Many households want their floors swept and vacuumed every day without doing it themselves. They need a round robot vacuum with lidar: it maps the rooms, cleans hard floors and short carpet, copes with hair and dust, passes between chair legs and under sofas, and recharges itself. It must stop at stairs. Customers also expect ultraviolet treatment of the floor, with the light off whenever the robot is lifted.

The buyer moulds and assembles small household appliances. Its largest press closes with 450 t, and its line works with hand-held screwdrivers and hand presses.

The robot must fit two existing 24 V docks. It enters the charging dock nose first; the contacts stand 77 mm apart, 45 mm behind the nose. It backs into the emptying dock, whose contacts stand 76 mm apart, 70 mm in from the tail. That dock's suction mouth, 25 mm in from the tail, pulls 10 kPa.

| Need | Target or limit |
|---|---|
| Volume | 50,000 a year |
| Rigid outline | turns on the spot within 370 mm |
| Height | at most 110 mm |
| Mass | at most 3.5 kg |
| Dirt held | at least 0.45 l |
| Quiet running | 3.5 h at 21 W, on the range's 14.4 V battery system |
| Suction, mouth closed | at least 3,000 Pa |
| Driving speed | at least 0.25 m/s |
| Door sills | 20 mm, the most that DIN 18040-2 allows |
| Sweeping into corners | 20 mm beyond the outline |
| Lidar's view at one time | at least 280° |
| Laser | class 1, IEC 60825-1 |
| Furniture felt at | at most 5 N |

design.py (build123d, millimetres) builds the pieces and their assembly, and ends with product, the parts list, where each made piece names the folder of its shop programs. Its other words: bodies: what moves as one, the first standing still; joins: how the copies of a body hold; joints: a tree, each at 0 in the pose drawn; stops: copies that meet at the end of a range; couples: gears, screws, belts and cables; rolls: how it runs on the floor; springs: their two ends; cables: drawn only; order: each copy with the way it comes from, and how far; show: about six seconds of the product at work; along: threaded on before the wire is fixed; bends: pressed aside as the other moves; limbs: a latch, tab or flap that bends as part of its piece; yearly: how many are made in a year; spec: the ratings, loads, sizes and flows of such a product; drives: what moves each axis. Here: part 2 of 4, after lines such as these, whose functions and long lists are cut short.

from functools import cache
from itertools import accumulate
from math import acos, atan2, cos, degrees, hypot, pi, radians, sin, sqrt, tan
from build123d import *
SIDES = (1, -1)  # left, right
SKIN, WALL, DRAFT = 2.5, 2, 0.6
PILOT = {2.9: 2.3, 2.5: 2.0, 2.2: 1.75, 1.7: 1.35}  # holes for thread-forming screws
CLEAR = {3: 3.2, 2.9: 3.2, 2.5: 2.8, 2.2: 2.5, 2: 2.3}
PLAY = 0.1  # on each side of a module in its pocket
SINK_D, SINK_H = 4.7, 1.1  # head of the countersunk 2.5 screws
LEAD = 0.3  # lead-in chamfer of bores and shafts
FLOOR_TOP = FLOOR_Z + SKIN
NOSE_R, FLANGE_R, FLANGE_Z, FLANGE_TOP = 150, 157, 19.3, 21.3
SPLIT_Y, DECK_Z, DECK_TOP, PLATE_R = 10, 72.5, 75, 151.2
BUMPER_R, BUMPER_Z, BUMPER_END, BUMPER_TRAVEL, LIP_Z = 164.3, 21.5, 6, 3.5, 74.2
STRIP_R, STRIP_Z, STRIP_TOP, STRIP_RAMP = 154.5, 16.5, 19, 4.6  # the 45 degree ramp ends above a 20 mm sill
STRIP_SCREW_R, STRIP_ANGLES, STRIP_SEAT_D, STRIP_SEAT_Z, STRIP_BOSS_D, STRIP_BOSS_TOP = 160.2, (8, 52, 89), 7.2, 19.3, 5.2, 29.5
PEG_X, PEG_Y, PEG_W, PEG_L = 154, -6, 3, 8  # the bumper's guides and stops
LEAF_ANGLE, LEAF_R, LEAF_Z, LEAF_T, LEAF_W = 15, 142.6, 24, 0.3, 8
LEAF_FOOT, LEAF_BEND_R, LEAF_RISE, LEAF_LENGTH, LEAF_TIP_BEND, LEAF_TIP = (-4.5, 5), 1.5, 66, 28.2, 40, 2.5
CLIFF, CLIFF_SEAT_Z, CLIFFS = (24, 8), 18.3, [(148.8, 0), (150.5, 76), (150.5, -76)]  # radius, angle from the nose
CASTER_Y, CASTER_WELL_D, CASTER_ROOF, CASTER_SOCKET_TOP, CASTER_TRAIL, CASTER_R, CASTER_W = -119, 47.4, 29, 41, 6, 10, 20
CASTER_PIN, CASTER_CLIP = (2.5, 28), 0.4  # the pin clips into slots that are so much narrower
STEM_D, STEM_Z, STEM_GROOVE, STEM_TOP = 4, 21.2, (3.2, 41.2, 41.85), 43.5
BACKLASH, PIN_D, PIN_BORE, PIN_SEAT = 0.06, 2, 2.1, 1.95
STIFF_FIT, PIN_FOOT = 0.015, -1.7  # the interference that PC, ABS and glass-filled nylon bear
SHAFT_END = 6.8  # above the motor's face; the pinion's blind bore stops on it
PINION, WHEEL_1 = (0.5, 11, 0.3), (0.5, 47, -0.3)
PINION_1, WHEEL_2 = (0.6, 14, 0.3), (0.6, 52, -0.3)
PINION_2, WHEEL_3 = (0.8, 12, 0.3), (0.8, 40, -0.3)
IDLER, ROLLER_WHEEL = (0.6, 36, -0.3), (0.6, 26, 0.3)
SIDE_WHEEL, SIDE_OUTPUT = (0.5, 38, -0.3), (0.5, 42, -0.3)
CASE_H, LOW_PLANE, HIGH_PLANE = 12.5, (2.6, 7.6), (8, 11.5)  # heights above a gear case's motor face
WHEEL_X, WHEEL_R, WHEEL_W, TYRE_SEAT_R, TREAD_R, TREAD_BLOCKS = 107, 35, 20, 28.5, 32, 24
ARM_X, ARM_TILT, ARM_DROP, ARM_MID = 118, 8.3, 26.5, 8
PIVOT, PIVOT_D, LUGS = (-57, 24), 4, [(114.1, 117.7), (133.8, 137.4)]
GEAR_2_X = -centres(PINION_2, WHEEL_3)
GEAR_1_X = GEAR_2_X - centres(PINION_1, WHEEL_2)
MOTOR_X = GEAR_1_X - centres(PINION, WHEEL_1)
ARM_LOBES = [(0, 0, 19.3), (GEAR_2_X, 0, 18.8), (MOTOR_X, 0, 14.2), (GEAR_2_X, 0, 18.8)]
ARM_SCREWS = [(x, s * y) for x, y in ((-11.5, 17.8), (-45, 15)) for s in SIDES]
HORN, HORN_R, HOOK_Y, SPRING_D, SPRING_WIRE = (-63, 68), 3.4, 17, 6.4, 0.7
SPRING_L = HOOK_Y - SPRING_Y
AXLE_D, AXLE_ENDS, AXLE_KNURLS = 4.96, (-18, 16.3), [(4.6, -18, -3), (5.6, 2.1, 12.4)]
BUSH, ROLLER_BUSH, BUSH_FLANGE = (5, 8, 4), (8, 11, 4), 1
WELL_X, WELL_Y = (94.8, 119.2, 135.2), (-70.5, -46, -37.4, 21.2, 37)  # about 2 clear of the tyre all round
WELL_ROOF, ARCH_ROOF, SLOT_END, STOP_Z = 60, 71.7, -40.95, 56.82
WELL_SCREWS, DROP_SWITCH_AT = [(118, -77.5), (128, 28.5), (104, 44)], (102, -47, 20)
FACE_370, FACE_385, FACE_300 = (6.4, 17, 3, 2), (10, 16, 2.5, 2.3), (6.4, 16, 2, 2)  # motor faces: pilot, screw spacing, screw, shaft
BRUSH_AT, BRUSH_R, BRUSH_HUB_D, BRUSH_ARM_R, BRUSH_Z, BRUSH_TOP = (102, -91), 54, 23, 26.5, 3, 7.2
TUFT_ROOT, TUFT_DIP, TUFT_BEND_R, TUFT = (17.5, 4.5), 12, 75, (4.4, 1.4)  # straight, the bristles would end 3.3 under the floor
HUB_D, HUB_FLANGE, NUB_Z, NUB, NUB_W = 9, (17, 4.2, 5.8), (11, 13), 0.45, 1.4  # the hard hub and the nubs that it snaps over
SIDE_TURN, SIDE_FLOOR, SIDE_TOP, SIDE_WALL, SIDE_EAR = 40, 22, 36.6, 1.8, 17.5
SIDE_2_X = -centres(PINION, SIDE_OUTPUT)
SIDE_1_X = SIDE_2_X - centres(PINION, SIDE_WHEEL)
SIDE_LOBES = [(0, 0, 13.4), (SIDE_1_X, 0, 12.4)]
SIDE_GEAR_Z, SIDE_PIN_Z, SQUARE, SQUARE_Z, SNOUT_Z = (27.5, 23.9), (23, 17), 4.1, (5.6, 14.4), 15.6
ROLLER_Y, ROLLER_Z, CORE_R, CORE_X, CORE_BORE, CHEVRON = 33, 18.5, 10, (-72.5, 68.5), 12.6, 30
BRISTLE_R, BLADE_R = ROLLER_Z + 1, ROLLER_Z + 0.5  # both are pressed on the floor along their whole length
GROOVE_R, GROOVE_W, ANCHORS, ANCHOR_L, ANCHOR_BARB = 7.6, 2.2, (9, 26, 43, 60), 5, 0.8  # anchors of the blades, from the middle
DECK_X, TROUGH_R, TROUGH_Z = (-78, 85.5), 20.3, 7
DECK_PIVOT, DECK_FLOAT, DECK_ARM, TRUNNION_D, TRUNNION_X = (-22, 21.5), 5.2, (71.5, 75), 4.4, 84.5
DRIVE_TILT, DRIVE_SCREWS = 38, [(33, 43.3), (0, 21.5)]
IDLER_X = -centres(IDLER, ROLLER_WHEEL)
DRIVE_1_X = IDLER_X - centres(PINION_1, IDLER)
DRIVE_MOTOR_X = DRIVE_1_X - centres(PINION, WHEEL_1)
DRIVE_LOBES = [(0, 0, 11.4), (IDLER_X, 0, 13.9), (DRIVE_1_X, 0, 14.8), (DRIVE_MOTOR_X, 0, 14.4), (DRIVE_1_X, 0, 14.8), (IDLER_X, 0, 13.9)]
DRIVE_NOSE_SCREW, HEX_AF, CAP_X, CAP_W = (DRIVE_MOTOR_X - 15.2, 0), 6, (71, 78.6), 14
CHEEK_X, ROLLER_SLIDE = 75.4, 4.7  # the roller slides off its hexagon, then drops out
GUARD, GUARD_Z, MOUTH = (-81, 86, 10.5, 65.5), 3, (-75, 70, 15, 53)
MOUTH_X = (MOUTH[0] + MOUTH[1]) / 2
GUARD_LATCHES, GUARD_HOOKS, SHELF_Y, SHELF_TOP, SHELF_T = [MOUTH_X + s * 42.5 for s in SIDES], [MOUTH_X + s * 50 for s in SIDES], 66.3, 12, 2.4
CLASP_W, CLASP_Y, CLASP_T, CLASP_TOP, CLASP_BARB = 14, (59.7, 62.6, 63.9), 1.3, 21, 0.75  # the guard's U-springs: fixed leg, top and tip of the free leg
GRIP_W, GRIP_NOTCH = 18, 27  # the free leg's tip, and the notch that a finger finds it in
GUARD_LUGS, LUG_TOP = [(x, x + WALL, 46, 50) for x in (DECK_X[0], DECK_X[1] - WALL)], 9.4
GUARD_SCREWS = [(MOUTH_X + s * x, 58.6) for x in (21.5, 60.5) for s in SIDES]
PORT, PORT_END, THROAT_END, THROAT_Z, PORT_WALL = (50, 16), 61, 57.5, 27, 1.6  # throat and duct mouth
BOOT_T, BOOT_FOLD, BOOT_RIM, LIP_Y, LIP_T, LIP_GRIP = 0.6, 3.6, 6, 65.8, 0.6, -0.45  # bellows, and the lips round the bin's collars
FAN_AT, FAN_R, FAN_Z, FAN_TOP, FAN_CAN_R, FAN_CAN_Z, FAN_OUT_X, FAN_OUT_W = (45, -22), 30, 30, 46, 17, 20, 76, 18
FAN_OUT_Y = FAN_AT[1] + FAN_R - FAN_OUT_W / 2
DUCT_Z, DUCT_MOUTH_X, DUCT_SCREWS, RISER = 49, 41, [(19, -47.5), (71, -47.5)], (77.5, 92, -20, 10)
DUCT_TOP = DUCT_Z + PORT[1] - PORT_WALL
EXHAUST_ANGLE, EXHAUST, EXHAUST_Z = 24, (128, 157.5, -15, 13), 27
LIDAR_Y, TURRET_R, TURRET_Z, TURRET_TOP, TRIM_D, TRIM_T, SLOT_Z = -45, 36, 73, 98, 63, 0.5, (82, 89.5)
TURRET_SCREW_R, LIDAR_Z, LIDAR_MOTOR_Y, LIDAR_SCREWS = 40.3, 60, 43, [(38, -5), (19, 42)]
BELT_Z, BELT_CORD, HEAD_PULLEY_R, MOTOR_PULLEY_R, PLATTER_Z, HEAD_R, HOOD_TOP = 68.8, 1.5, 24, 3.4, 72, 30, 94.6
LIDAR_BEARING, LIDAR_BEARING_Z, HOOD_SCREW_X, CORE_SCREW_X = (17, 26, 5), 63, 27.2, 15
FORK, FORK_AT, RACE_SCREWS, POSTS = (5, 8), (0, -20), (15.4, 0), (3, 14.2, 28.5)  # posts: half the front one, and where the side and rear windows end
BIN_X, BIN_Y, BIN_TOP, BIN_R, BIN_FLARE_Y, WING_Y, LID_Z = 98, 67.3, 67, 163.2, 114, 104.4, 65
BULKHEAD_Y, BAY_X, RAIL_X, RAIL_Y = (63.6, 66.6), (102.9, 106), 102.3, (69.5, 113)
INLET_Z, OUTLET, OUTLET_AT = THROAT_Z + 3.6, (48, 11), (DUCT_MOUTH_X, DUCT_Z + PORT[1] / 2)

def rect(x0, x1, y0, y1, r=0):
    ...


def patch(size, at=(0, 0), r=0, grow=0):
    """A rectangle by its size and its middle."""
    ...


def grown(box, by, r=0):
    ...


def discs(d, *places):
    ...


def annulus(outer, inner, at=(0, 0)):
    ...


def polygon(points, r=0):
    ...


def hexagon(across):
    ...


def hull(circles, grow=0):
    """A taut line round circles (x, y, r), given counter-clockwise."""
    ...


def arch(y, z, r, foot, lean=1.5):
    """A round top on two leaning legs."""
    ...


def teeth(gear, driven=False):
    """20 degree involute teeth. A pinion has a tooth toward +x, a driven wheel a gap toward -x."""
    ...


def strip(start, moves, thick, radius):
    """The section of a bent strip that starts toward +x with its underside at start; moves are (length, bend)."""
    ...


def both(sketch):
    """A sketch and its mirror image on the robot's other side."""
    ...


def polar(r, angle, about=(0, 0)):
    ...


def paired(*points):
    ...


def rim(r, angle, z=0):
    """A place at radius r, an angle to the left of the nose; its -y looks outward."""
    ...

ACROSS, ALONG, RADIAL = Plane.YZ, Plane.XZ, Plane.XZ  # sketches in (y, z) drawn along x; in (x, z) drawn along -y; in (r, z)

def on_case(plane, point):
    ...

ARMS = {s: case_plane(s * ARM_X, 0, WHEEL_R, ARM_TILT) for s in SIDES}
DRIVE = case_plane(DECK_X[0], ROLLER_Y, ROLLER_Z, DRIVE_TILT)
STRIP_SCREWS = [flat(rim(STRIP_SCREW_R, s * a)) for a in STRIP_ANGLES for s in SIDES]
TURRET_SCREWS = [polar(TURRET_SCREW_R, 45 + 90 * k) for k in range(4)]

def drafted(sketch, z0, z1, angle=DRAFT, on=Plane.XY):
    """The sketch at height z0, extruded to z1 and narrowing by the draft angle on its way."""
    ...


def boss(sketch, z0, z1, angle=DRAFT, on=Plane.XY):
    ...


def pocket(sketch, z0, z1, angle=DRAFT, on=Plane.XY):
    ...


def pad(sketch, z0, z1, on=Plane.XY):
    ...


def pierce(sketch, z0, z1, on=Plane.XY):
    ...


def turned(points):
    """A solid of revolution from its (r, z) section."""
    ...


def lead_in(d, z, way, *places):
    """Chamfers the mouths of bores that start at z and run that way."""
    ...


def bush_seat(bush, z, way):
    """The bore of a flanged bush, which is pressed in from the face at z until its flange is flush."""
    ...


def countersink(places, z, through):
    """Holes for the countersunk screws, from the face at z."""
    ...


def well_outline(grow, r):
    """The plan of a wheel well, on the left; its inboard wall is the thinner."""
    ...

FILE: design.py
def make_bumper_strip():
    rim_r, peg_x = BUMPER_R - SKIN - 0.8, PEG_X - PEG_W / 2
    ramp = [(BUMPER_R - STRIP_RAMP, STRIP_Z), (BUMPER_R, STRIP_Z + STRIP_RAMP), (BUMPER_R, BUMPER_Z)]
    with BuildPart() as retainer:
        add(turned([(STRIP_R, STRIP_Z), *ramp, (rim_r, BUMPER_Z), (rim_r, STRIP_TOP), (STRIP_R, STRIP_TOP)]))
        pierce(rect(-200, 200, BUMPER_END, 200), STRIP_Z, BUMPER_Z)
        pad(both(polygon([(peg_x, BUMPER_END), (peg_x, -12), (STRIP_R - 1, -21), (STRIP_R + 2, BUMPER_END)])), STRIP_Z, STRIP_TOP)
        reliefs = [(0, 158.2, 33), *((s * CLIFFS[1][1], 159.2, 37) for s in SIDES), *((s * 46.5, 156.3, 14) for s in SIDES)]
        pierce([rim(r - 6, a) * patch((length, 12), r=4) for a, r, length in reliefs], STRIP_Z, STRIP_TOP)
        pad(both(patch((PEG_W, PEG_L), (PEG_X, PEG_Y))), STRIP_TOP, FLANGE_TOP + 0.6)
        # The screws' heads lie sunk in the ramp
        pad(discs(STRIP_SEAT_D, *STRIP_SCREWS) & discs(2 * rim_r + 1), STRIP_TOP, BUMPER_Z)
        pierce(discs(SINK_D + 0.3, *STRIP_SCREWS), STRIP_Z, STRIP_SEAT_Z)
        countersink(STRIP_SCREWS, STRIP_SEAT_Z, BUMPER_Z - STRIP_SEAT_Z)
    return retainer.part


def leaf_moves():
    return [(LEAF_FOOT[1] - LEAF_FOOT[0], LEAF_RISE), (LEAF_LENGTH, LEAF_TIP_BEND), (LEAF_TIP, 0)]


def make_bumper_leaf():
    with BuildPart() as leaf:
        pad(strip((LEAF_FOOT[0], 0), leaf_moves(), LEAF_T, LEAF_BEND_R), -LEAF_W / 2, LEAF_W / 2, ALONG)
        pierce(discs(CLEAR[2.9]), 0, LEAF_T)
    return leaf.part


# Gears


def pinion_for(shaft):
    bore = shaft - PIN_D + PIN_SEAT
    with BuildPart() as pinion:
        pad(teeth(PINION), *LOW_PLANE)
        pierce(discs(bore), LOW_PLANE[0], SHAFT_END)
        lead_in(bore, LOW_PLANE[0], 1)
    return pinion.part


def make_motor_pinion():
    return pinion_for(FACE_370[3])


def make_roller_pinion():
    return pinion_for(FACE_385[3])


def make_first_gear():
    with BuildPart() as gear:
        pad(teeth(WHEEL_1, True), LOW_PLANE[1] - 3, LOW_PLANE[1])
        pad(teeth(PINION_1), LOW_PLANE[1], HIGH_PLANE[1] + 0.4)
        pad(discs(5), WALL + 0.1, CASE_H - 0.1)
        pierce(discs(PIN_BORE), 0, CASE_H)
    return gear.part


def make_second_gear():
    with BuildPart() as gear:
        pad(teeth(WHEEL_2, True), *HIGH_PLANE)
        pad(teeth(PINION_2), LOW_PLANE[0], HIGH_PLANE[0])
        pad(discs(5), WALL + 0.1, CASE_H - 0.1)
        pierce(annulus(25, 8), HIGH_PLANE[1] - 1.5, HIGH_PLANE[1])
        pierce(discs(PIN_BORE), 0, CASE_H)
    return gear.part


def make_axle_gear():
    d, z0, z1 = AXLE_KNURLS[1]
    with BuildPart() as gear:
        pad(teeth(WHEEL_3, True), *LOW_PLANE)
        pierce(annulus(25, 9), LOW_PLANE[0], LOW_PLANE[0] + 1.4)
        pierce(annulus(25, 9), LOW_PLANE[1] - 1.4, LOW_PLANE[1])
        pad(discs(9), z0, z1)
        pierce(discs(d - 0.08), z0, z1)
        lead_in(d, z0, 1)
    return gear.part


def make_idler():
    with BuildPart() as gear:
        pad(teeth(IDLER, True), *HIGH_PLANE)
        pad(discs(4.8), WALL + 0.1, CASE_H - 0.1)
        pierce(annulus(15, 6), HIGH_PLANE[1] - 1.5, HIGH_PLANE[1])
        pierce(discs(PIN_BORE), 0, CASE_H)
    return gear.part

def make_roller_gear():
    with BuildPart() as gear:
        pad(teeth(ROLLER_WHEEL), HIGH_PLANE[0], CASE_H - 0.2)
        boss(discs(10), HIGH_PLANE[0], WALL + 0.1)
        boss(discs(7.94), WALL + 0.1, -WALL - 1.2, 0.5)  # runs in the sintered bush
        boss(hexagon(HEX_AF), -WALL - 1.2, -8, 1)
        pocket(discs(4.6), CASE_H, WALL + 1)
        pocket(discs(3.2), WALL + 1, -6.5)
    return gear.part


def make_side_gear():
    with BuildPart() as gear:
        pad(teeth(PINION), 0, 4.2)
        pad(teeth(SIDE_WHEEL, True), 4.2, 6.7)
        pad(discs(4.4), 6.7, 7)
        pierce(discs(PIN_BORE), 0, 7)
    return gear.part


def make_brush_shaft():
    low, (z0, z1) = SIDE_FLOOR + 1.8, NUB_Z
    x = SQUARE / 2 - 0.1
    with BuildPart() as shaft:
        pad(Rot(0, 0, -45) * teeth(SIDE_OUTPUT, True), low + 0.3, low + 3.7)
        pad(discs(8), low - 0.1, low + 0.3)
        boss(discs(6.08), low, SQUARE_Z[1], 0.5)
        boss(patch((SQUARE, SQUARE)), SQUARE_Z[1], SQUARE_Z[0])
        chamfer(shaft.edges().group_by(Axis.Z)[0], LEAD)
        boss(discs(5), low + 3.7, SIDE_TOP - 0.2)
        pocket(discs(2.5), SIDE_TOP, SQUARE_Z[1] + 1)
        # The hub's tongues ride up the long slopes, and are pulled off over the short ones
        pad(both(polygon([(x, z0), (x + 0.1 + NUB, z1 - 0.7), (x + 0.1 + NUB, z1 - 0.3), (x, z1)])), -NUB_W / 2, NUB_W / 2, ALONG)
    return shaft.part


# Wheel modules


def motor_seat(x, face):
    """Holes for a motor's pilot and its two screws."""
    pilot, spacing, screw, _ = face
    return [discs(pilot + 0.1, (x, 0)), discs(CLEAR[screw], *((x, s * spacing / 2) for s in SIDES))]


def arm_outline(grow=0):
    if grow < -1:
        return hull(ARM_LOBES, grow) - discs(5, *ARM_SCREWS)
    return hull(ARM_LOBES, grow) + discs(5.6 + 2 * grow, *ARM_SCREWS)


@cache
def make_left_arm():
    pivot, horn, knee = (on_case(ARMS[1], p) for p in (PIVOT, HORN, (HORN[0], HORN[1] - 7)))
    with BuildPart() as arm:
        for end in (0, CASE_H):
            boss(arm_outline(), ARM_MID, end)
        for end in (0, LUGS[1][0] - ARM_X - 0.3):
            boss(discs(8.4, pivot), ARM_MID, end)
        pad(hull([(*pivot, 4.1), (MOTOR_X, -6, 9)]), ARM_MID - 1.5, ARM_MID + 1.5)
        pad(hull([(*horn, HORN_R), (*knee, HORN_R)]) + hull([(*knee, HORN_R - 0.1), (MOTOR_X - 1, 9, 6.5)]), ARM_MID - 1.5, ARM_MID + 1.5)
        pad(discs(BUSH[1] + 3.6), -WALL, 0)
        pocket(arm_outline(-1.7), CASE_H, WALL)
        bush_seat(BUSH, WALL, -1)
        boss(discs(4.2, (GEAR_1_X, 0), (GEAR_2_X, 0)), 0, PIN_FOOT - 1.1)
        pierce(discs(PIN_D - STIFF_FIT, (GEAR_1_X, 0), (GEAR_2_X, 0)), PIN_FOOT, WALL)
        lead_in(PIN_D, WALL, -1, (GEAR_1_X, 0), (GEAR_2_X, 0))
        pierce(motor_seat(MOTOR_X, FACE_370), 0, WALL)
        pocket(discs(PILOT[2.5] + 0.1, *ARM_SCREWS), CASE_H, WALL, 0.5)
        pierce([discs(PIVOT_D + 0.12, pivot), discs(2.4, horn)], 0, 20)
    return arm.part


def make_right_arm():
    with BuildPart() as arm:
        add(make_left_arm())
        mirror(about=Plane.XZ, mode=Mode.REPLACE)
    return arm.part


def make_arm_cover():
    top = CASE_H + WALL
    with BuildPart() as cover:
        pad(arm_outline(-0.1), CASE_H, top)
        pad(discs(BUSH[1] + 3.6), top, CASE_H + BUSH[2])
        pad([discs(5, (GEAR_1_X, 0), (GEAR_2_X, 0)), rect(GEAR_1_X, 0, -0.7, 0.7)], top, top + 1.6)
        pad(annulus(24.7, 22, (MOTOR_X, 0)) & rect(MOTOR_X - 20, MOTOR_X - 1, -20, 20), CASE_H - 1.5, CASE_H)  # lap
        bush_seat(BUSH, CASE_H, 1)
        pierce(discs(PIN_D + 0.02, (GEAR_1_X, 0), (GEAR_2_X, 0)), CASE_H, top + 0.2)
        lead_in(PIN_D, CASE_H, 1, (GEAR_1_X, 0), (GEAR_2_X, 0))
        countersink(ARM_SCREWS, top, -WALL)
    return cover.part


def make_axle():
    with BuildPart() as axle:
        add(turned(axle_profile()))
    return axle.part


def axle_profile():
    (d0, a, b), (d1, c, d) = AXLE_KNURLS
    r, top = AXLE_D / 2, AXLE_ENDS[1]
    return [(0, a), (d0 / 2 - 0.4, a), (d0 / 2, a + 0.6), (d0 / 2, b), (r, b + 0.4), (r, c), (d1 / 2, c + 0.4), (d1 / 2, d - 0.4), (r, d), (r, top - 0.4), (r - 0.4, top), (0, top)]


@cache
def make_wheel_hub():
    half, (d, _, end) = WHEEL_W / 2, AXLE_KNURLS[0]
    top, r = end + ARM_X - WHEEL_X, TYRE_SEAT_R
    with BuildPart() as hub:
        add(turned([(0, -half), (r - 0.1, -half), (r, -1.6), (r - 0.8, -1.1), (r - 0.8, 1.1), (r, 1.6), (r - 0.1, half), (r - 2.1, half), (r - 2.4, SKIN - half), (0, SKIN - half)]))
        with PolarLocations(TYRE_SEAT_R, 12):  # keys for the tyre
            boss(patch((2, 2)), 1.6, half - 1.5, 0.5)
        boss(discs(9), -half + 1, top)
        with PolarLocations(0, 6):
            boss(rect(3, r - 1.2, -0.75, 0.75), -half + 1, 2)
        for end in (-half, top):
            pocket(discs(d - 0.1), 0, end, -0.5)
        lead_in(d, top, -1)
    return hub.part


def make_tyre():
    """Moulded over its hub."""
    half, pitch = WHEEL_W / 2, 360 / TREAD_BLOCKS
    with BuildSketch() as tread:
        Circle(WHEEL_R)
        with PolarLocations(WHEEL_R, TREAD_BLOCKS, pitch / 2):
            Trapezoid(7.2, 2 * (WHEEL_R - TREAD_R), 70, rotation=90, mode=Mode.SUBTRACT)  # 5 wide at the tread's face
    with BuildPart() as tyre:
        pad(tread.sketch, -half, half)  # straight across, so that the blocks hook onto a sill
        pierce(discs(2 * TYRE_SEAT_R - 3), -half, half)
        add(make_wheel_hub(), mode=Mode.SUBTRACT)
    return tyre.part


def housing_notches():
    """Open below: for the motor's tail and for the outer lug."""
    motor = polygon([(-69.5, 15), (-32, 15), (-33, 56.5), (-68.5, 56.5)], 5)
    lug = polygon([(PIVOT[0] - 5.2, 15), (PIVOT[0] + 5.2, 15), (PIVOT[0] + 4.8, PIVOT[1] + 4.6), (PIVOT[0] - 4.8, PIVOT[1] + 4.6)])
    return drafted(motor, WELL_X[0] - 3, WELL_X[0] + 1, 0, ACROSS) + drafted(lug, WELL_X[2] - 1, LUGS[1][1] + 1.4, 0, ACROSS)


@cache
def make_left_wheel_housing():
    def shape(grow):
        low = drafted(well_outline(grow, 2 + grow), FLANGE_TOP, WELL_ROOF + grow)[0]
        high = drafted(rect(WELL_X[0] - 0.75 * grow, WELL_X[1] + grow, -36, WELL_Y[4] + grow, 2 + grow), FLANGE_TOP, DECK_TOP)[0]
        top = ARCH_ROOF + 0.8 * grow
        side = polygon([(-80, 0), (45, 0), (45, 42 + grow * 1.3), (15.5 + grow / 2, top), (-15.5 - grow / 2, top), (-28 - grow / 2, WELL_ROOF + grow), (-80, WELL_ROOF + grow)])
        return (low + high) & (drafted(side, 80, WELL_X[1] + grow + 0.01, 0, ACROSS)[0] + drafted(rect(WELL_X[1], 150, -80, WELL_Y[3] + 3), 0, WELL_ROOF + grow, 0)[0])

    spring_x = ARM_X + ARM_MID
    with BuildPart() as housing:
        add(shape(WALL))
        pad([hull([(x, y, 3.6), (x, y - 4.5 if y > 0 else y + 4.5, 4.4)]) for x, y in WELL_SCREWS], FLANGE_TOP, FLANGE_TOP + 2.4)
        boss(rect(spring_x - 1.5, spring_x + 1.5, HOOK_Y, HOOK_Y + 5.5), WELL_ROOF + 1, HORN[1] + SPRING_D / 2, 0.5)
        pierce(patch((4, 1.1), (spring_x, HOOK_Y + 2.8)), HORN[1] - 0.6, DECK_Z)  # slot for the spring's hook
        boss(rect(WELL_X[2] + 1, LUGS[1][1] + 3, PIVOT[0] - 6.8, PIVOT[0] + 6.8), FLANGE_TOP, PIVOT[1] + 6.2)  # shuts the rod in
        add(shape(0), mode=Mode.SUBTRACT)
        pad(rect(ARM_X + 1, ARM_X + CASE_H, -21.6, -19.6), STOP_Z, WELL_ROOF + 1)  # the arm's upper stop
        pierce(rect(spring_x - 2, spring_x + 2, WELL_Y[0] + 3, SLOT_END), WELL_ROOF, WELL_ROOF + WALL)
        add(housing_notches(), mode=Mode.SUBTRACT)
        pierce(discs(CLEAR[2.9], *WELL_SCREWS), FLANGE_TOP, FLANGE_TOP + 2.4)
    return housing.part


def make_right_wheel_housing():
    with BuildPart() as housing:
        add(make_left_wheel_housing())
        mirror(about=Plane.YZ, mode=Mode.REPLACE)
    return housing.part


def coil(outer, wire, length):
    with BuildPart() as spring:
        pad(annulus(outer, outer - 2 * wire), 0, length)
    return spring.part


def make_wheel_spring():
    return coil(SPRING_D, SPRING_WIRE, SPRING_L)


# Caster


def caster_slot():
    """Open below: roller and pin pull out for cleaning."""
    (d, length), y = CASTER_PIN, -CASTER_TRAIL
    throat = (d - CASTER_CLIP) / 2
    slot = polygon([(y + s * u, z) for s in SIDES for u, z in [(throat, CASTER_R), (throat, CASTER_R - 1.3), (throat + 1.2, 4)][::s]])
    return drafted(slot + discs(d - 0.02, (y, CASTER_R)), -length / 2 - 0.2, length / 2 + 0.2, 0, ACROSS)


def make_caster_fork():
    y, half = -CASTER_TRAIL, CASTER_W / 2 + 0.6

    def dome(inset, top):
        with BuildSketch(RADIAL) as section:
            with BuildLine():
                Polyline((21.5 - inset, 17), (21.6 - inset, top), (0, top), (0, 5.5 + inset), (10, 5.5 + inset))
                RadiusArc((10, 5.5 + inset), (21.5 - inset, 17), inset - 11.5)
            make_face()
        return Solid.revolve(section.sketch.face(), 360, Axis.Z)

    top = STEM_Z + 1.8
    with BuildPart() as fork:
        add(dome(0, top))
        hollow = rect(-25, 25, -12.5, 25) - rect(-half - 1.8, half + 1.8, -30, y + CASTER_R + 2.8, 5)
        add(drafted(hollow, top, 0)[0] & dome(1.8, top), mode=Mode.SUBTRACT)
        boss(discs(8.4), top - 1, CASTER_ROOF - 0.1)
        pocket(rect(-half, half, y - CASTER_R - 1, y + CASTER_R + 1, 4.5), 5, STEM_Z)
        pierce(discs(STEM_D - 0.08), STEM_Z, CASTER_ROOF)
        lead_in(STEM_D, STEM_Z, 1)
        add(caster_slot(), mode=Mode.SUBTRACT)
    return fork.part


def make_caster_roller():
    half = CASTER_W / 2
    with BuildPart() as roller:
        with BuildSketch(RADIAL):
            with BuildLine():
                Polyline((7.5, half), (1.4, half), (1.3, 0), (1.4, -half), (7.5, -half))
                ThreePointArc((7.5, -half), (CASTER_R, 0), (7.5, half))
            make_face()
        revolve(axis=Axis.Z)
        for s in SIDES:
            pocket(annulus(12, 5.8), s * half, s * 1, 1.5)
    return roller.part


def make_caster_stem():
    d, z0, z1 = STEM_GROOVE
    with BuildPart() as stem:
        add(turned(stem_profile()))
        pierce(annulus(2 * STEM_D, d), z0, z1)
    return stem.part


def stem_profile():
    r = STEM_D / 2
    return [(0, STEM_Z - 1.2), (3, STEM_Z - 1.2), (3.3, STEM_Z - 0.9), (3.3, STEM_Z), (r, STEM_Z), (r, STEM_TOP - 0.4), (r - 0.4, STEM_TOP), (0, STEM_TOP)]


# Side brushes


def side_ears():
    return hull([(SIDE_2_X, SIDE_EAR, 3.5), (SIDE_2_X, 0, 6), (SIDE_2_X, -SIDE_EAR, 3.5), (SIDE_2_X, 0, 6)])


def make_side_case():
    floor, ears = SIDE_FLOOR + 1.6, [(SIDE_2_X, s * SIDE_EAR) for s in SIDES]
    with BuildPart() as case:
        boss(hull(SIDE_LOBES), SIDE_TOP, SIDE_FLOOR)
        pad(side_ears(), SIDE_TOP - SIDE_WALL, SIDE_TOP)
        pocket(hull(SIDE_LOBES, -1.6), SIDE_TOP, floor)
        boss(discs(9.8), SIDE_FLOOR, SNOUT_Z)
        pad(discs(5, (SIDE_2_X, 0)), floor, SIDE_GEAR_Z[1] - 0.1)
        boss(discs(5, (SIDE_2_X, 0)), SIDE_FLOOR, SIDE_PIN_Z[1] - 1)  # a deep seat, as this pin is held at its foot alone
        boss(discs(4.5, (SIDE_1_X, 0)), floor, SIDE_GEAR_Z[0] - 0.1)
        pocket(discs(6.2), floor, SNOUT_Z, 0.5)
        for x, z in zip((SIDE_1_X, SIDE_2_X), SIDE_PIN_Z):
            pierce(discs(PIN_SEAT, (x, 0)), z, SIDE_TOP)
        for x, z in zip((SIDE_1_X, SIDE_2_X), SIDE_GEAR_Z):
            lead_in(PIN_SEAT, z - 0.1, -1, (x, 0))
        pierce(discs(CLEAR[2.9], *ears), SIDE_FLOOR, SIDE_TOP)
    return case.part


def make_side_lid():
    top, ears = SIDE_TOP + SIDE_WALL, [(SIDE_2_X, s * SIDE_EAR) for s in SIDES]
    with BuildPart() as lid:
        pad([hull(SIDE_LOBES), side_ears()], SIDE_TOP, top)
        pad((hull(SIDE_LOBES, -1.7) - hull(SIDE_LOBES, -2.8)) - patch((8, 40), (SIDE_2_X, 0)), SIDE_TOP - 1.5, SIDE_TOP)
        boss(discs(8.6), SIDE_TOP, 31.4)
        pad(discs(4.5, (SIDE_1_X, 0)), SIDE_GEAR_Z[0] + 7.2, SIDE_TOP)
        pocket(discs(5.14), 31.4, SIDE_TOP)
        pierce(discs(PIN_D + 0.02, (SIDE_1_X, 0)), SIDE_FLOOR, top - 1.2)
        pierce([*motor_seat(SIDE_2_X, FACE_300), discs(CLEAR[2.9], *ears)], SIDE_TOP - 1.5, top)
    return lid.part


def make_felt_seal():
    with BuildPart() as felt:
        pad(annulus(10.4, 5.9), 0, 1)
    return felt.part


def tuft_frame():
    """Where a tuft starts in its arm; x runs down along it."""
    return Pos(TUFT_ROOT[0], 0, TUFT_ROOT[1]) * Rot(0, TUFT_DIP, 0)


def make_tuft():
    """A straight tuft as the floor bends it: its last 7 mm lie flat."""
    dip, (width, thick) = radians(TUFT_DIP), TUFT
    straight = (TUFT_ROOT[1] - (TUFT_BEND_R + thick) * (1 - cos(dip))) / sin(dip)
    lying = BRUSH_R - TUFT_ROOT[0] - straight * cos(dip) - (TUFT_BEND_R + thick) * sin(dip)
    with BuildPart() as tuft:
        pad(strip((0, 0), [(straight, TUFT_DIP), (lying, 0)], thick, TUFT_BEND_R), -width / 2, width / 2, Plane(tuft_frame() * ALONG.location))
    return tuft.part


def hub_windows():
    return [drafted(rect(-NUB_W / 2 - 0.05, NUB_W / 2 + 0.05, NUB_Z[0], NUB_Z[1] + 0.05), s * 1.5, s * 40, 0, ALONG) for s in SIDES]


def hub_flange():
    d, z0, z1 = HUB_FLANGE
    pad(discs(d) - discs(2.4, *(polar(d / 2 - 2.2, 60 * k + 30) for k in range(6))), z0, z1)  # the rubber keys through these holes
    boss(discs(HUB_D), z1, SQUARE_Z[1])


def make_brush_hub():
    """The hard core of a side brush: a square socket, two of whose walls are spring tongues with windows for the shaft's nubs."""
    root, top, half = BRUSH_TOP + 0.4, SQUARE_Z[1], SQUARE / 2
    with BuildPart() as hub:
        hub_flange()
        pocket(patch((SQUARE + 0.1, SQUARE + 0.1)), top, SQUARE_Z[0] - 0.2)
        pocket(patch((SQUARE + 0.7, SQUARE + 0.7)), top, top - 0.5, 30)
        for s in SIDES:
            pocket(rect(-half - 0.3, half + 0.3, s * (half - 0.2), s * HUB_D) - rect(0.7 - half, half - 0.7, 0, s * (half + 1.3)), top, root, 0)
        add([solid for window in hub_windows() for solid in window], mode=Mode.SUBTRACT)
    return hub.part


def make_side_brush():
    """Rubber, moulded over the hub and three tufts."""
    mid, reach = TUFT_ROOT[1] + TUFT[1] / 2, (BRUSH_ARM_R - TUFT_ROOT[0]) / cos(radians(TUFT_DIP))
    arm = strip((BRUSH_HUB_D / 2 - 1.8, mid - 1.7), [(TUFT_ROOT[0] - BRUSH_HUB_D / 2 + 1.3, -TUFT_DIP), (reach, 0)], 3.4, 2)
    with BuildPart() as brush:
        for end in (BRUSH_Z, BRUSH_TOP):
            boss(discs(BRUSH_HUB_D), mid, end, 8)
        with PolarLocations(0, 3):
            pad(arm, -3.3, 3.3, ALONG)
            add(make_tuft(), mode=Mode.SUBTRACT)
        add(make_brush_hub(), mode=Mode.SUBTRACT)
        pierce(discs(HUB_D - 1), HUB_FLANGE[1], BRUSH_TOP)
    return brush.part


# Brush deck


def drive_screws():
    return [on_case(DRIVE, p) for p in DRIVE_SCREWS] + [DRIVE_NOSE_SCREW]


def drive_outline(grow=0):
    screws = drive_screws()
    if grow < -1:
        return hull(DRIVE_LOBES, grow) - discs(5.4, *screws)
    ears = [hull([(x, y, 3.4 + grow), (*toward, 5 + grow)]) for (x, y), toward in zip(screws, ((IDLER_X, 0), (DRIVE_1_X, 0), (DRIVE_MOTOR_X, 0)))]
    return hull(DRIVE_LOBES, grow) + ears


def make_roller_case():
    screws = drive_screws()
    with BuildPart() as case:
        boss(drive_outline(), 0, CASE_H)
        pocket(drive_outline(-1.8), CASE_H, WALL)
        pad(discs(14), -WALL, 0)
        bush_seat(ROLLER_BUSH, WALL, -1)
        pierce(discs(PIN_D - STIFF_FIT, (IDLER_X, 0), (DRIVE_1_X, 0)), 0, WALL)  # the pins are pressed in flush, against a flat anvil
        lead_in(PIN_D, WALL, -1, (IDLER_X, 0), (DRIVE_1_X, 0))
        pierce(motor_seat(DRIVE_MOTOR_X, FACE_385), 0, WALL)
        pocket(discs(CLEAR[2.5] + 0.3, *screws[:2]), CASE_H, 0)
        pierce(discs(PILOT[2.5], screws[2]), CASE_H, WALL)
    return case.part


def make_roller_cover():
    with BuildPart() as cover:
        pad(drive_outline(-0.13), CASE_H, CASE_H + WALL)
        boss(discs(4.45), CASE_H, CASE_H - 4)  # the roller gear's outer journal
        pad(discs(4, (IDLER_X, 0), (DRIVE_1_X, 0)), CASE_H + WALL, CASE_H + WALL + 0.4)
        pierce(discs(PIN_D + 0.02, (IDLER_X, 0), (DRIVE_1_X, 0)), CASE_H, CASE_H + WALL - 0.4)  # blind: the pins are shut in
        lead_in(PIN_D, CASE_H, 1, (IDLER_X, 0), (DRIVE_1_X, 0))
        countersink(drive_screws(), CASE_H + WALL, -WALL)
    return cover.part


def deck_cuts():
    """The side cores: throat, drive end, and windows for the guard's hooks."""
    throat = drafted(patch(PORT, (0, THROAT_Z), 2, -PORT_WALL), -PORT_END - 20, -ROLLER_Y - 8, 0.5, ALONG)
    end = drafted(discs(14.1, (ROLLER_Y, ROLLER_Z)), DECK_X[0] + WALL + 0.5, -150, 0, ACROSS) + drafted(discs(PILOT[2.5], *DRIVE_SCREWS), DECK_X[0] + 8.5, -150, 0, ACROSS)
    hooks = drafted([patch((12.6, 3.2), (x, 11.4)) for x in GUARD_HOOKS], -GUARD[2] - 3.5, 60, 0, ALONG)
    return throat, end, hooks


def float_stop():
    """The height of the rib that meets the duct when the deck has floated up."""
    a, reach = radians(DECK_FLOAT), ROLLER_Y + 1 - DECK_PIVOT[0]
    return DECK_PIVOT[1] + (DUCT_Z - DECK_PIVOT[1] - reach * sin(a)) / cos(a)


@cache
def make_brush_deck():
    (x0, x1), (pivot_y, pivot_z) = DECK_X, DECK_PIVOT
    trough = lambda grow: drafted(arch(ROLLER_Y, ROLLER_Z, TROUGH_R + grow, TROUGH_Z), -100, 100, 0, ACROSS)[0]
    with BuildPart() as deck:
        add(trough(WALL) & drafted(rect(x0, x1, 0, 70), TROUGH_Z, 50)[0])
        # Throat; arms and trunnions; lugs of the gear case
        boss(rect(-PORT[0] / 2, PORT[0] / 2, ROLLER_Y + 8, THROAT_END), THROAT_Z - PORT[1] / 2, THROAT_Z + PORT[1] / 2)
        boss(rect(-PORT[0] / 2 - 0.5, PORT[0] / 2 + 0.5, THROAT_END - 0.9, THROAT_END), THROAT_Z - PORT[1] / 2, THROAT_Z + PORT[1] / 2 + 0.5)  # bead that keeps the boot on
        arm = hull([(pivot_y, pivot_z, 3.6), (GUARD[2] + 3, pivot_z, 4.4)])
        for s in SIDES:
            for end in (pivot_z - 5, pivot_z + 5):
                add(drafted(arm, s * 60, s * 90, 0, ACROSS)[0] & drafted(rect(s * DECK_ARM[0], s * DECK_ARM[1], -40, 30), pivot_z, end)[0])
            pad(discs(TRUNNION_D, DECK_PIVOT), s * (DECK_ARM[1] - 1), s * TRUNNION_X, ACROSS)
        (y, z), lower = DRIVE_SCREWS
        pad(arch(y, z, 2.7, 38), x0, x0 + 9.5, ACROSS)
        pad(discs(5.4, lower), x0, x0 + 9.5, ACROSS)
        # Stops below and above; eyes for the guard's clasps
        pad(rect(x1 - 1, x1 + 5.5, ROLLER_Y - 7, ROLLER_Y + 7), FLOOR_TOP, FLOOR_TOP + WALL)
        boss(rect(FAN_AT[0] - 6, FAN_AT[0] + 6, ROLLER_Y - 1, ROLLER_Y + 1), float_stop(), 39.5, -DRAFT)
        for x in GUARD_LATCHES:
            pad(rect(x - CLASP_W / 2 - 2.3, x + CLASP_W / 2 + 2.3, ROLLER_Y + TROUGH_R + 1, SHELF_Y), SHELF_TOP - SHELF_T, SHELF_TOP)
            pierce(rect(x - CLASP_W / 2 - 0.3, x + CLASP_W / 2 + 0.3, CLASP_Y[0] - 0.5, clasp_back(SHELF_TOP - SHELF_T) + 0.05), SHELF_TOP - SHELF_T, SHELF_TOP)
        add(trough(0) & drafted(rect(x0 + WALL, x1 - WALL, 0, 70), TROUGH_Z, 50)[0], mode=Mode.SUBTRACT)
        pierce([rect(a - 0.1, b + 0.1, y0 - 0.3, y1 + 0.3) for a, b, y0, y1 in GUARD_LUGS], TROUGH_Z, LUG_TOP + 0.1)
        # Pocket of the bearing cap
        cheeks = [rect(CHEEK_X, x1 - 1, ROLLER_Y + s * (CAP_W / 2 + 0.05), ROLLER_Y + s * (CAP_W / 2 + 2)) for s in SIDES]
        ribs = drafted(cheeks, 40, TROUGH_Z + 2, 0.5) + drafted(rect(CHEEK_X, x1 - 1, ROLLER_Y - 0.9, ROLLER_Y + 0.9), 40, ROLLER_Z + CAP_W / 2 + 0.1)
        add([rib & trough(1) for rib in ribs])
        add([solid for group in deck_cuts() for solid in group], mode=Mode.SUBTRACT)
    return deck.part


def make_pivot_plate():
    with BuildPart() as plate:
        pad(rect(-3.8, 3.8, -4, 10, 1), 0, 1)
        pierce(discs(CLEAR[2.9]), 0, 1)
    return plate.part


def boot_folds():
    """The inside of the bellows from its cuff to its rim: y, the share of the rise to the inlet, and how far it stands round the port."""
    start, pitch = THROAT_END + 0.3, (BULKHEAD_Y[0] + 0.6 - THROAT_END - 0.3) / 3
    return [(start + k * pitch, k / 3, BOOT_FOLD * (k % 2)) for k in range(4)]


def boot_section(y, rise, grow):
    return Pos(0, -rise * (INLET_Z - THROAT_Z), y - THROAT_END) * patch(PORT, r=max(1.2 + grow, 0.6), grow=grow)


def boot_walls():
    """The sections of the bellows' outside and inside."""
    cuff, crest, valley, end = boot_folds()
    shifted = lambda fold, by, out=0: (fold[0] + by, fold[1], fold[2] + out)
    outside = [(THROAT_END - 1.9, 0, 0.9), shifted(cuff, -0.9, 0.9), shifted(crest, -0.4, BOOT_T), shifted(crest, 0.4, BOOT_T), shifted(valley, 0, BOOT_T), shifted(end, -0.5, BOOT_T)]
    inside = [(THROAT_END - 1.9, 0, -0.3), shifted(cuff, -0.5, -0.3), crest, shifted(valley, -0.4, -0.3), shifted(valley, 0.4, -0.3), end, (LIP_Y, 1, BOOT_FOLD)]
    return outside, inside


def make_boot():
    """The throat's bellows, moulded with the deck down. Its cuff is stretched over the throat's bead, its rim snaps into the bulkhead's arch, and the bin's collar plugs into its lip."""
    (outside, inside), front, rear = boot_walls(), BULKHEAD_Y[0], BULKHEAD_Y[1] - 0.2
    ring = lambda grow: patch(PORT, (0, THROAT_Z - INLET_Z), max(1.2 + grow, 1.2), grow)
    with BuildPart() as boot:
        loft([boot_section(*section) for section in outside], ruled=True)
        for outline, y0, y1 in ((ring(BOOT_RIM + 0.7) - ring(BOOT_FOLD + 2 * BOOT_T), front - 0.8, front), (ring(BOOT_RIM), front, rear), (ring(BOOT_RIM + 1.2), rear, BIN_Y - 0.1)):
            pad(outline, y0 - THROAT_END, y1 - THROAT_END)
        loft([boot_section(*section) for section in inside], ruled=True, mode=Mode.SUBTRACT)
        pierce(ring(LIP_GRIP), LIP_Y - THROAT_END, BIN_Y - THROAT_END)
        pierce(ring(BOOT_FOLD), LIP_Y + LIP_T - THROAT_END, BIN_Y - THROAT_END)
    return boot.part


def make_duct_sleeve():
    """Stretched over the duct's mouth up to a shoulder, with a flange that snaps behind the bulkhead; the bin's outlet collar plugs into its thin lip."""
    lip, flange = LIP_Y - PORT_END, BULKHEAD_Y[0] + 0.3 - PORT_END
    with BuildPart() as rubber:
        pad(patch(PORT, r=2, grow=1.1), -3, lip + LIP_T)
        pad(patch((PORT[0] + 5.4, PORT[1] + 4.6), r=3), flange - 0.8, flange)
        pierce(patch(PORT, r=0.8, grow=-0.1), -3, 0)
        pierce(patch(PORT, r=0.8, grow=-0.9), 0, 1)
        pierce(patch(PORT, r=0.8, grow=-0.1), 1, lip)
        pierce(patch(OUTLET, r=1.2, grow=LIP_GRIP), lip, lip + LIP_T)
    return rubber.part


# Roller; its axis is x


def chevron(r):
    """How far a row stands aside at the roller's ends, and the other way in its middle."""
    return r * sin(radians(CHEVRON))


def vee_line(r):
    return [(CORE_X[0] + 1, -chevron(r)), (sum(CORE_X) / 2, chevron(r)), (CORE_X[1] - 1, -chevron(r))]


def vee(r, width):
    return polygon([(x, y - width / 2) for x, y in vee_line(r)] + [(x, y + width / 2) for x, y in vee_line(r)[::-1]])


def row_sections(r):
    """The neck and the untrimmed top of a row: height, and the radius that its V is laid out on."""
    return (CORE_R + 0.3, CORE_R - 3), (r + 0.2, (r + 0.2) / cos(radians(CHEVRON)))


def row(r, width, grip):
    """A V row toward +z: a foot for the core's groove, and a fin that is trimmed to the radius r."""
    (neck, inner), (top, outer) = row_sections(r)
    foot = vee(inner, GROOVE_W + grip)
    pad(foot, GROOVE_R, neck)
    loft([Pos(0, 0, neck) * foot, Pos(0, 0, top) * vee(outer, width)], ruled=True)
    add(drafted(discs(2 * r), *CORE_X, 0, ACROSS), mode=Mode.INTERSECT)


def groove():
    return vee(CORE_R - 3, GROOVE_W)


def anchor_places():
    return [sum(CORE_X) / 2 + s * x for x in ANCHORS for s in SIDES]


def blade_seat():
    """A blade's groove, with slots through to the bore for its anchors."""
    return drafted(groove(), GROOVE_R, CORE_R + 1, -DRAFT)[0].fuse(*drafted([groove() & patch((ANCHOR_L, 20), (x, 0)) for x in anchor_places()], GROOVE_R, 3))


def make_roller_core():
    with BuildPart() as core:
        pad(discs(2 * CORE_R), *CORE_X, ACROSS)
        for k in (0, 2):
            add(Rot(90 * k, 0, 0) * blade_seat(), mode=Mode.SUBTRACT)
            pierce(groove(), GROOVE_R, CORE_R + 1, Plane(Rot(90 * k + 90, 0, 0)))
        add(core_bores(), mode=Mode.SUBTRACT)
    return core.part


def core_bores():
    middle = sum(CORE_X) / 2
    return [drafted(discs(CORE_BORE), end + s * 40, end - s * 6, 0, ACROSS)[0] + drafted(discs(CORE_BORE), end - s * 6, middle + s, 0.5, ACROSS)[0] for end, s in zip(CORE_X, (-1, 1))]


def make_roller_blade():
    """Its arrow-headed anchors are pushed through the core's wall and spread in the bore."""
    half, head = ANCHOR_L / 2, ANCHOR_L / 2 + ANCHOR_BARB
    foot = drafted(groove(), 0, GROOVE_R, 0)[0]
    with BuildPart() as blade:
        row(BLADE_R, 1.2, 0.2)
        for x in anchor_places():
            (_, low), (_, high) = vee_line(CORE_R - 3)[:2]
            aside = abs(high + (low - high) * abs(x - sum(CORE_X) / 2) / (sum(CORE_X) / 2 - CORE_X[0] - 1)) + GROOVE_W / 2
            z = sqrt((CORE_BORE / 2 - 0.45) ** 2 - aside**2)  # the bore's wall at the slot's outer edge
            arrow = polygon([(x + s * u, v) for s in SIDES for u, v in [(half - 0.8, z - 2.4), (head, z - 0.6), (head, z), (half, z), (half, GROOVE_R)][::s]])
            add(drafted(arrow, -10, 10, 0, ALONG)[0] & foot)
    return blade.part


def make_bristle_row():
    with BuildPart() as bristles:
        row(BRISTLE_R, 2.6, 0.02)
        x0, x1 = CORE_X[0] + 1, CORE_X[1] - 1
        pierce([patch((1.2, 40), (x0 + (x1 - x0) * k / 20, 0)) for k in range(1, 20)], CORE_R + 2, BRISTLE_R)
    return bristles.part


def spigot():
    """Flange and spigot of a roller end; z points into the core."""
    pad(discs(2 * CORE_R + 2), -2, 0)
    boss(discs(CORE_BORE), 0, 5.5)


def make_roller_socket():
    with BuildPart() as socket:
        spigot()
        pocket(hexagon(HEX_AF + 0.2), -2, 5.5)
    return socket.part


def make_roller_end():
    with BuildPart() as end:
        spigot()
        pocket(annulus(CORE_BORE - 3.2, 6.2), 5.5, 0, 1)
        pierce(discs(2.96), -2, 5.5)
        lead_in(3, -2, 1)
    return end.part


def make_bearing_cap():
    length = CAP_X[1] - CAP_X[0]
    with BuildPart() as cap:
        boss(patch((CAP_W, CAP_W), r=1.5), 0, length)
        pierce(annulus(11.8, 9.4), 0, 2)  # hair labyrinth
        pierce(discs(6.96), 0, 3)
        lead_in(7, 0, 1)
        pierce(discs(5.4), 3, length - 1.5)
        pocket([patch((2.4, 2.4), (a * 4.4, b * 4.4)) for a in SIDES for b in SIDES], length, 3.4)
    return cap.part


# Guard


def clasp_back(z):
    """The rear face of a clasp's free leg, which leans out toward its tip."""
    _, top, tip = CLASP_Y
    return CLASP_T + tip + (top - tip) * (z - GUARD_Z) / (CLASP_TOP - GUARD_Z)


def clasp_face(x):
    """What a clasp keeps within, seen from behind: it is wider at the grip."""
    half = [(GRIP_W / 2, GUARD_Z), (GRIP_W / 2 - 0.05, TROUGH_Z), (CLASP_W / 2, TROUGH_Z + 2), (CLASP_W / 2 - 0.15, CLASP_TOP)]
    return drafted(polygon([(x + s * u, z) for s in SIDES for u, z in half[::s]]), -GUARD[3] - 1, -CLASP_Y[0] + 1, 0, ALONG)[0]

def make_guard():
    top, rear = GUARD_Z + WALL, GUARD[3]
    hook_y = ROLLER_Y - TROUGH_R
    with BuildPart() as guard:
        pad(rect(*GUARD, 2), GUARD_Z, TROUGH_Z - 0.1)
        chamfer(guard.edges().group_by(Axis.Z)[0], 1.2)
        pierce(rect(GUARD[0] + 4, GUARD[1] - 2, MOUTH[2], rear - WALL), top, TROUGH_Z)
        pierce(rect(*MOUTH), GUARD_Z, TROUGH_Z)
        pierce(polygon([(GUARD[2], TROUGH_Z - 1.3), (hook_y, TROUGH_Z - 0.1), (hook_y, TROUGH_Z), (GUARD[2], TROUGH_Z)]), GUARD[0], GUARD[1], ACROSS)  # the heel that it swings on
        # Two lugs that locate it; two clasps behind, which a fingertip squeezes forward; two hooks in front
        boss([rect(*lug) for lug in GUARD_LUGS], top, LUG_TOP)
        (y, free, tip), t, z = CLASP_Y, CLASP_T, SHELF_TOP
        barb = [(clasp_back(z), z), (clasp_back(z) + CLASP_BARB + 0.2, z), (clasp_back(z) + CLASP_BARB + 0.2, z + 0.5), (clasp_back(z + 3.5), z + 3.5)]
        clasp = polygon([(y, GUARD_Z), (y + t, GUARD_Z), (y + t + 0.15, CLASP_TOP - t), (free - 0.1, CLASP_TOP - t), (tip, GUARD_Z), (tip + t, GUARD_Z), *barb,
                         (clasp_back(CLASP_TOP - 0.8), CLASP_TOP - 0.8), (free + t - 0.8, CLASP_TOP), (y + 1, CLASP_TOP), (y + 0.15, CLASP_TOP - 0.8)])
        for x in GUARD_LATCHES:
            pierce(rect(x - GRIP_NOTCH / 2, x + GRIP_NOTCH / 2, y + t, rear + 3, 2), GUARD_Z, TROUGH_Z)
            add(drafted(clasp, x - 12, x + 12, 0, ACROSS)[0] & clasp_face(x))
        for x in GUARD_HOOKS:
            y = hook_y + 0.05
            arm = polygon([(y + 0.8, top), (y + 2.1, top), (y + 1.1, 12), (y + 0.3, 12), (y - 0.9, 10.6), (y - 0.9, 10), (y, 10), (y + 0.8, TROUGH_Z - 0.1)])
            add(drafted(arm, x - 7, x + 7, 0, ACROSS)[0] & drafted(patch((12, 8), (x, y)), top, 20)[0])
        # Ribs that carry the bearing cap and keep it in
        boss(rect(CAP_X[0] + 1, CAP_X[1] + 1, ROLLER_Y - 0.9, ROLLER_Y + 0.9), top, ROLLER_Z - CAP_W / 2 - 0.1)
        boss(rect(CAP_X[1] + 0.2, CAP_X[1] + 2.2, ROLLER_Y - 5, ROLLER_Y + 5), top, ROLLER_Z)
        pierce(patch((36, 1.8), (MOUTH_X, GUARD_SCREWS[0][1])), GUARD_Z, top)
        countersink(GUARD_SCREWS, GUARD_Z, WALL)
    return guard.part


def make_scraper():
    top, y = GUARD_Z + WALL, MOUTH[3]
    with BuildPart() as scraper:
        section = polygon([(y - 0.1, top), (59.6, top), (59.6, top + 1.4), (y - 1.8, top + 1.4), (y - 1.8, GUARD_Z), (y - 3.8, 0.1), (y - 2.8, 0.1), (y - 0.1, GUARD_Z)])
        pad(section, MOUTH[0] + 0.2, MOUTH[1] - 0.2, ACROSS)
        pad(patch((35.8, 1.8), (MOUTH_X, GUARD_SCREWS[0][1])), GUARD_Z, top)
        pierce(discs(5.4, *GUARD_SCREWS), top, top + 1.4)
    return scraper.part


def make_scraper_bar():
    top = GUARD_Z + WALL
    with BuildPart() as bar:
        pad(rect(MOUTH[0] + 4, MOUTH[1] - 4, 56, 59.4), top + 1.2, top + 3.4)
        for end in (top, top + 6.4):
            boss(discs(5.2, *GUARD_SCREWS), top + 2, end)
        pocket(discs(PILOT[2.5] + 0.05, *GUARD_SCREWS), top, top + 6.4)
    return bar.part


# Fan and duct


def duct_outlines(grow):
    """The suction channel, the exhaust channel and the muffler box, at the tray's floor."""
    x, y = FAN_AT
    left, right = DUCT_MOUTH_X - PORT[0] / 2, DUCT_MOUTH_X + PORT[0] / 2
    r = 17.5 + grow
    suction = discs(2 * r, FAN_AT) + polygon([(x - r, y), (x + r, y), (right + grow, 42), (right + grow, PORT_END + grow), (left - grow, PORT_END + grow), (left - grow, 42), (x - r, 15)])
    box = Rot(0, 0, EXHAUST_ANGLE) * grown(EXHAUST, grow)
    exhaust = polygon([(71 - grow, RISER[2] - grow), (RISER[1] + grow, RISER[2] - grow), (RISER[1] + grow, 41 - grow), (128, 41 - grow), (118, 61.5 + grow), (71 - grow, 61.5 + grow)]) + box
    return suction, exhaust, box


def duct_cuts():
    """The open end of the muffler box, and the window that the fan blows through."""
    _, end, v0, v1 = EXHAUST
    mouth = drafted(Rot(0, 0, EXHAUST_ANGLE) * rect(end - 4, end + 2, v0 + PORT_WALL, v1 - PORT_WALL), DUCT_TOP, EXHAUST_Z + PORT_WALL)
    window = drafted(patch((FAN_OUT_W - 3, FAN_TOP - FAN_Z - 3), (FAN_OUT_Y, (FAN_Z + FAN_TOP) / 2), 1), RISER[0] + 3, -40, 0, ACROSS)
    return mouth, window


def make_duct():
    (suction, exhaust, box), (in_suction, in_exhaust, _) = duct_outlines(0), duct_outlines(-PORT_WALL)
    floor = DUCT_Z + PORT_WALL
    with BuildPart() as duct:
        boss([suction, exhaust], DUCT_Z, DUCT_TOP)
        boss(box, DUCT_Z, EXHAUST_Z)
        boss(rect(*RISER), DUCT_Z, FAN_Z - 2)
        pad([rect(60, 73, RISER[2] + 2, 40), *(hull([(*p, 4), (*FAN_AT, 12)]) for p in DUCT_SCREWS)], DUCT_Z, floor + 0.4)
        pocket([in_suction, in_exhaust], DUCT_TOP, floor, 0.5)
        pocket(Rot(0, 0, EXHAUST_ANGLE) * grown(EXHAUST, -PORT_WALL - 0.15), floor, EXHAUST_Z + PORT_WALL)
        pocket(grown(RISER, -PORT_WALL - 0.15), floor, FAN_Z - 0.4)
        pocket(rect(DUCT_MOUTH_X - PORT[0] / 2 + PORT_WALL + 0.02, DUCT_MOUTH_X + PORT[0] / 2 - PORT_WALL - 0.02, PORT_END - 4, PORT_END + 1), DUCT_TOP, floor, 0.5)
        pierce([discs(28, FAN_AT), discs(CLEAR[2.9], *DUCT_SCREWS)], DUCT_Z, floor + 0.4)
        add([solid for group in duct_cuts() for solid in group], mode=Mode.SUBTRACT)
    return duct.part


def make_duct_lid():
    suction, exhaust, _ = duct_outlines(-0.15)
    with BuildPart() as lid:
        pad([suction, exhaust, rect(60, 73, RISER[2] + 2, 40)], DUCT_TOP, DUCT_TOP + PORT_WALL)
        tongues = [outer - inner for outer, inner in zip(duct_outlines(-PORT_WALL - 0.1)[:2], duct_outlines(-PORT_WALL - 1.2)[:2])]
        pad([t & rect(0, 125, -60, 55) for t in tongues], DUCT_TOP - 1.2, DUCT_TOP)
    return lid.part


def make_fan_mount():
    seat = FAN_CAN_Z - 3
    with BuildPart() as mount:
        r = FAN_CAN_R
        add(turned([(6.5, seat - 2.5), (9.1, seat - 2.5), (9.1, seat), (r + 2, seat), (r + 2, FAN_CAN_Z + 5), (r - 0.1, FAN_CAN_Z + 5), (r - 0.1, FAN_CAN_Z), (6.5, FAN_CAN_Z)]))
    return mount.part


def make_fan_seal():
    with BuildPart() as seal:
        pad(annulus(36, 27), 0, 4)
    return seal.part


def make_outlet_seal():
    size = (FAN_OUT_W, FAN_TOP - FAN_Z)
    with BuildPart() as seal:
        pad(patch(size, r=1, grow=1.5) - patch(size, r=1, grow=-1.6), 0, 2.4)
    return seal.part


def make_muffler():
    with BuildPart() as foam:
        pad(patch((EXHAUST[3] - EXHAUST[2] - 2 * PORT_WALL, DUCT_TOP - EXHAUST_Z - PORT_WALL), r=1), 0, 10)
    return foam.part


# Lidar; its axis is z


def turret_slots():
    """Three windows between three posts, each with the way that its slide leaves."""
    z0, z1 = SLOT_Z
    height, mid = z1 - z0, (z0 + z1) / 2
    front, side_end, rear_end = POSTS
    sides = [drafted(rect(s * front, s * 70, z0, z1, height / 2 - 0.1), 45, -side_end, 0, ALONG) for s in SIDES]
    rear = drafted(patch((2 * rear_end, height), (0, mid), 2.5), -side_end - 3, -70, 0, ALONG)
    return [("+X", sides[0]), ("-X", sides[1]), ("+Y", rear)]


def make_turret_cap():
    r, top, flange = TURRET_R, TURRET_TOP, TURRET_SCREW_R + 3.5
    with BuildPart() as cap:
        add(turned([(r - 2.1, TURRET_Z), (flange, TURRET_Z), (flange, DECK_TOP), (r, DECK_TOP), (r - 0.25, top - 3.6), (TRIM_D / 2 + 0.8, top), (TRIM_D / 2 + 0.1, top), (TRIM_D / 2 + 0.1, top - TRIM_T), (0, top - TRIM_T), (0, top - 2.3), (r - 4.4, top - 2.3), (r - 2.4, top - 4.3)]))
        add([solid for _, solids in turret_slots() for solid in solids], mode=Mode.SUBTRACT)
        countersink(TURRET_SCREWS, DECK_TOP, -WALL)
    return cap.part


def make_trim_disc():
    with BuildPart() as disc:
        pad(discs(TRIM_D), 0, TRIM_T)
    return disc.part


def make_lidar_base():
    top, (_, outer, width) = LIDAR_Z + WALL, LIDAR_BEARING
    lobes, ears = [(0, 0, 31), (0, LIDAR_MOTOR_Y, 13.5)], paired(*LIDAR_SCREWS)
    with BuildPart() as base:
        pad([hull(lobes), *(hull([(x, y, 3.6), (x / 3, y, 7)]) for x, y in ears)], LIDAR_Z, top)
        boss((hull(lobes) - hull(lobes, -1.5)) - discs(7.4, *ears), top, top + 3, 1)
        boss(discs(outer + 4), top, LIDAR_BEARING_Z + width, 1)
        boss(discs(5, *paired(RACE_SCREWS)), top, LIDAR_BEARING_Z + width, 1)  # two screw heads keep the outer ring down
        pocket(discs(outer + 0.1), LIDAR_BEARING_Z + width, LIDAR_BEARING_Z)
        lead_in(outer + 0.1, LIDAR_BEARING_Z + width, -1)
        pocket(discs(PILOT[2.2] + 0.1, *paired(RACE_SCREWS)), LIDAR_BEARING_Z + width, LIDAR_Z)
        pierce(discs(outer - 2.4), top, LIDAR_BEARING_Z)
        boss(discs(5.95), top, top + 6, 0.5)  # carries the fixed coil
        pocket(discs(3.2), LIDAR_Z, top + 6)
        pierce([discs(CLEAR[2.9], *ears), patch(FORK, FORK_AT, grow=PLAY)], LIDAR_Z, top + 6)
        pierce([Rot(0, 0, 90) * hole for hole in motor_seat(LIDAR_MOTOR_Y, FACE_300)], LIDAR_Z, top)
    return base.part


def belt_groove(r):
    """A round-bottomed groove for the belt, whose middle runs on radius r."""
    with BuildSketch(RADIAL) as section:
        with Locations((r, BELT_Z)):
            Circle(BELT_CORD / 2)
        add(polygon([(r, BELT_Z - BELT_CORD / 2), (r + 3, BELT_Z - 1.3), (r + 3, BELT_Z + 1.3), (r, BELT_Z + BELT_CORD / 2)]))
    return Solid.revolve(section.sketch.face(), 360, Axis.Z)


def make_lidar_rotor():
    (bore, _, width), r = LIDAR_BEARING, HEAD_PULLEY_R
    top, seat = PLATTER_Z + WALL, LIDAR_BEARING_Z + width
    with BuildPart() as rotor:
        pad(discs(2 * HEAD_R), PLATTER_Z, top)
        pad(discs(2 * HEAD_R - 4) - discs(2 * HEAD_R - 6.6) - patch((70, 14)) - patch((34, 40), (0, -20)), top, top + 1.5)
        boss(annulus(2 * r + 1.7, 2 * r - 4.3), PLATTER_Z, BELT_Z - 1.8)
        boss(discs(bore + 2), PLATTER_Z, seat)
        r0 = bore / 2 + 0.04  # pressed into the inner ring, up to the shoulder
        add(turned([(0, seat), (r0, seat), (r0 - 0.045, LIDAR_BEARING_Z + 1), (r0 - LEAD, LIDAR_BEARING_Z), (0, LIDAR_BEARING_Z)]))
        # Fifteen teeth for the optical fork; the narrow one is the index
        crown = annulus(41, 38.6)
        boss([crown & (Rot(0, 0, 24 * k) * patch((10, 4.2 if k else 2.2), (20, 0))) for k in range(15)], PLATTER_Z, LIDAR_BEARING_Z + 1)
        pocket(discs(14.15), LIDAR_BEARING_Z, top, 0.5)
        add(belt_groove(r), mode=Mode.SUBTRACT)
        pierce([discs(CLEAR[2.2], *paired((HOOD_SCREW_X, 0))), discs(CLEAR[2], *paired((CORE_SCREW_X, 0)))], PLATTER_Z, top)
    return rotor.part


def hood_window():
    return drafted(rect(-16, 16, -40, -15), PLATTER_Z, SLOT_Z[1] + 1.5, 2)


def make_lidar_hood():
    foot = PLATTER_Z + WALL
    with BuildPart() as hood:
        boss(discs(2 * HEAD_R), foot, HOOD_TOP)
        fillet(hood.edges().group_by(Axis.Z)[-1], 1.5)
        pocket(discs(2 * HEAD_R - 3.2), foot, HOOD_TOP - 1.5)
        boss(discs(4.6, *paired((HOOD_SCREW_X, 0))), HOOD_TOP - 1, foot)
        pocket(discs(PILOT[2.2] + 0.05, *paired((HOOD_SCREW_X, 0))), foot, foot + 9)
        add(hood_window(), mode=Mode.SUBTRACT)
    return hood.part


def make_lidar_pulley():
    with BuildPart() as pulley:
        pad(discs(2 * MOTOR_PULLEY_R + 1.8), BELT_Z - 1.8, BELT_Z + 1.8)
        pad(discs(5), BELT_Z - 4, BELT_Z)
        add(belt_groove(MOTOR_PULLEY_R), mode=Mode.SUBTRACT)
        pierce(discs(PIN_SEAT), BELT_Z - 4, BELT_Z + 1)
        lead_in(PIN_SEAT, BELT_Z - 4, 1)
    return pulley.part


def make_lidar_belt():
    path = hull([(0, 0, HEAD_PULLEY_R), (0, LIDAR_MOTOR_Y, MOTOR_PULLEY_R)]).wire()
    with BuildPart() as belt:
        with BuildSketch(Plane(path @ 0, z_dir=path % 0)):
            Circle(BELT_CORD / 2)
        sweep(path=path)
    return belt.part
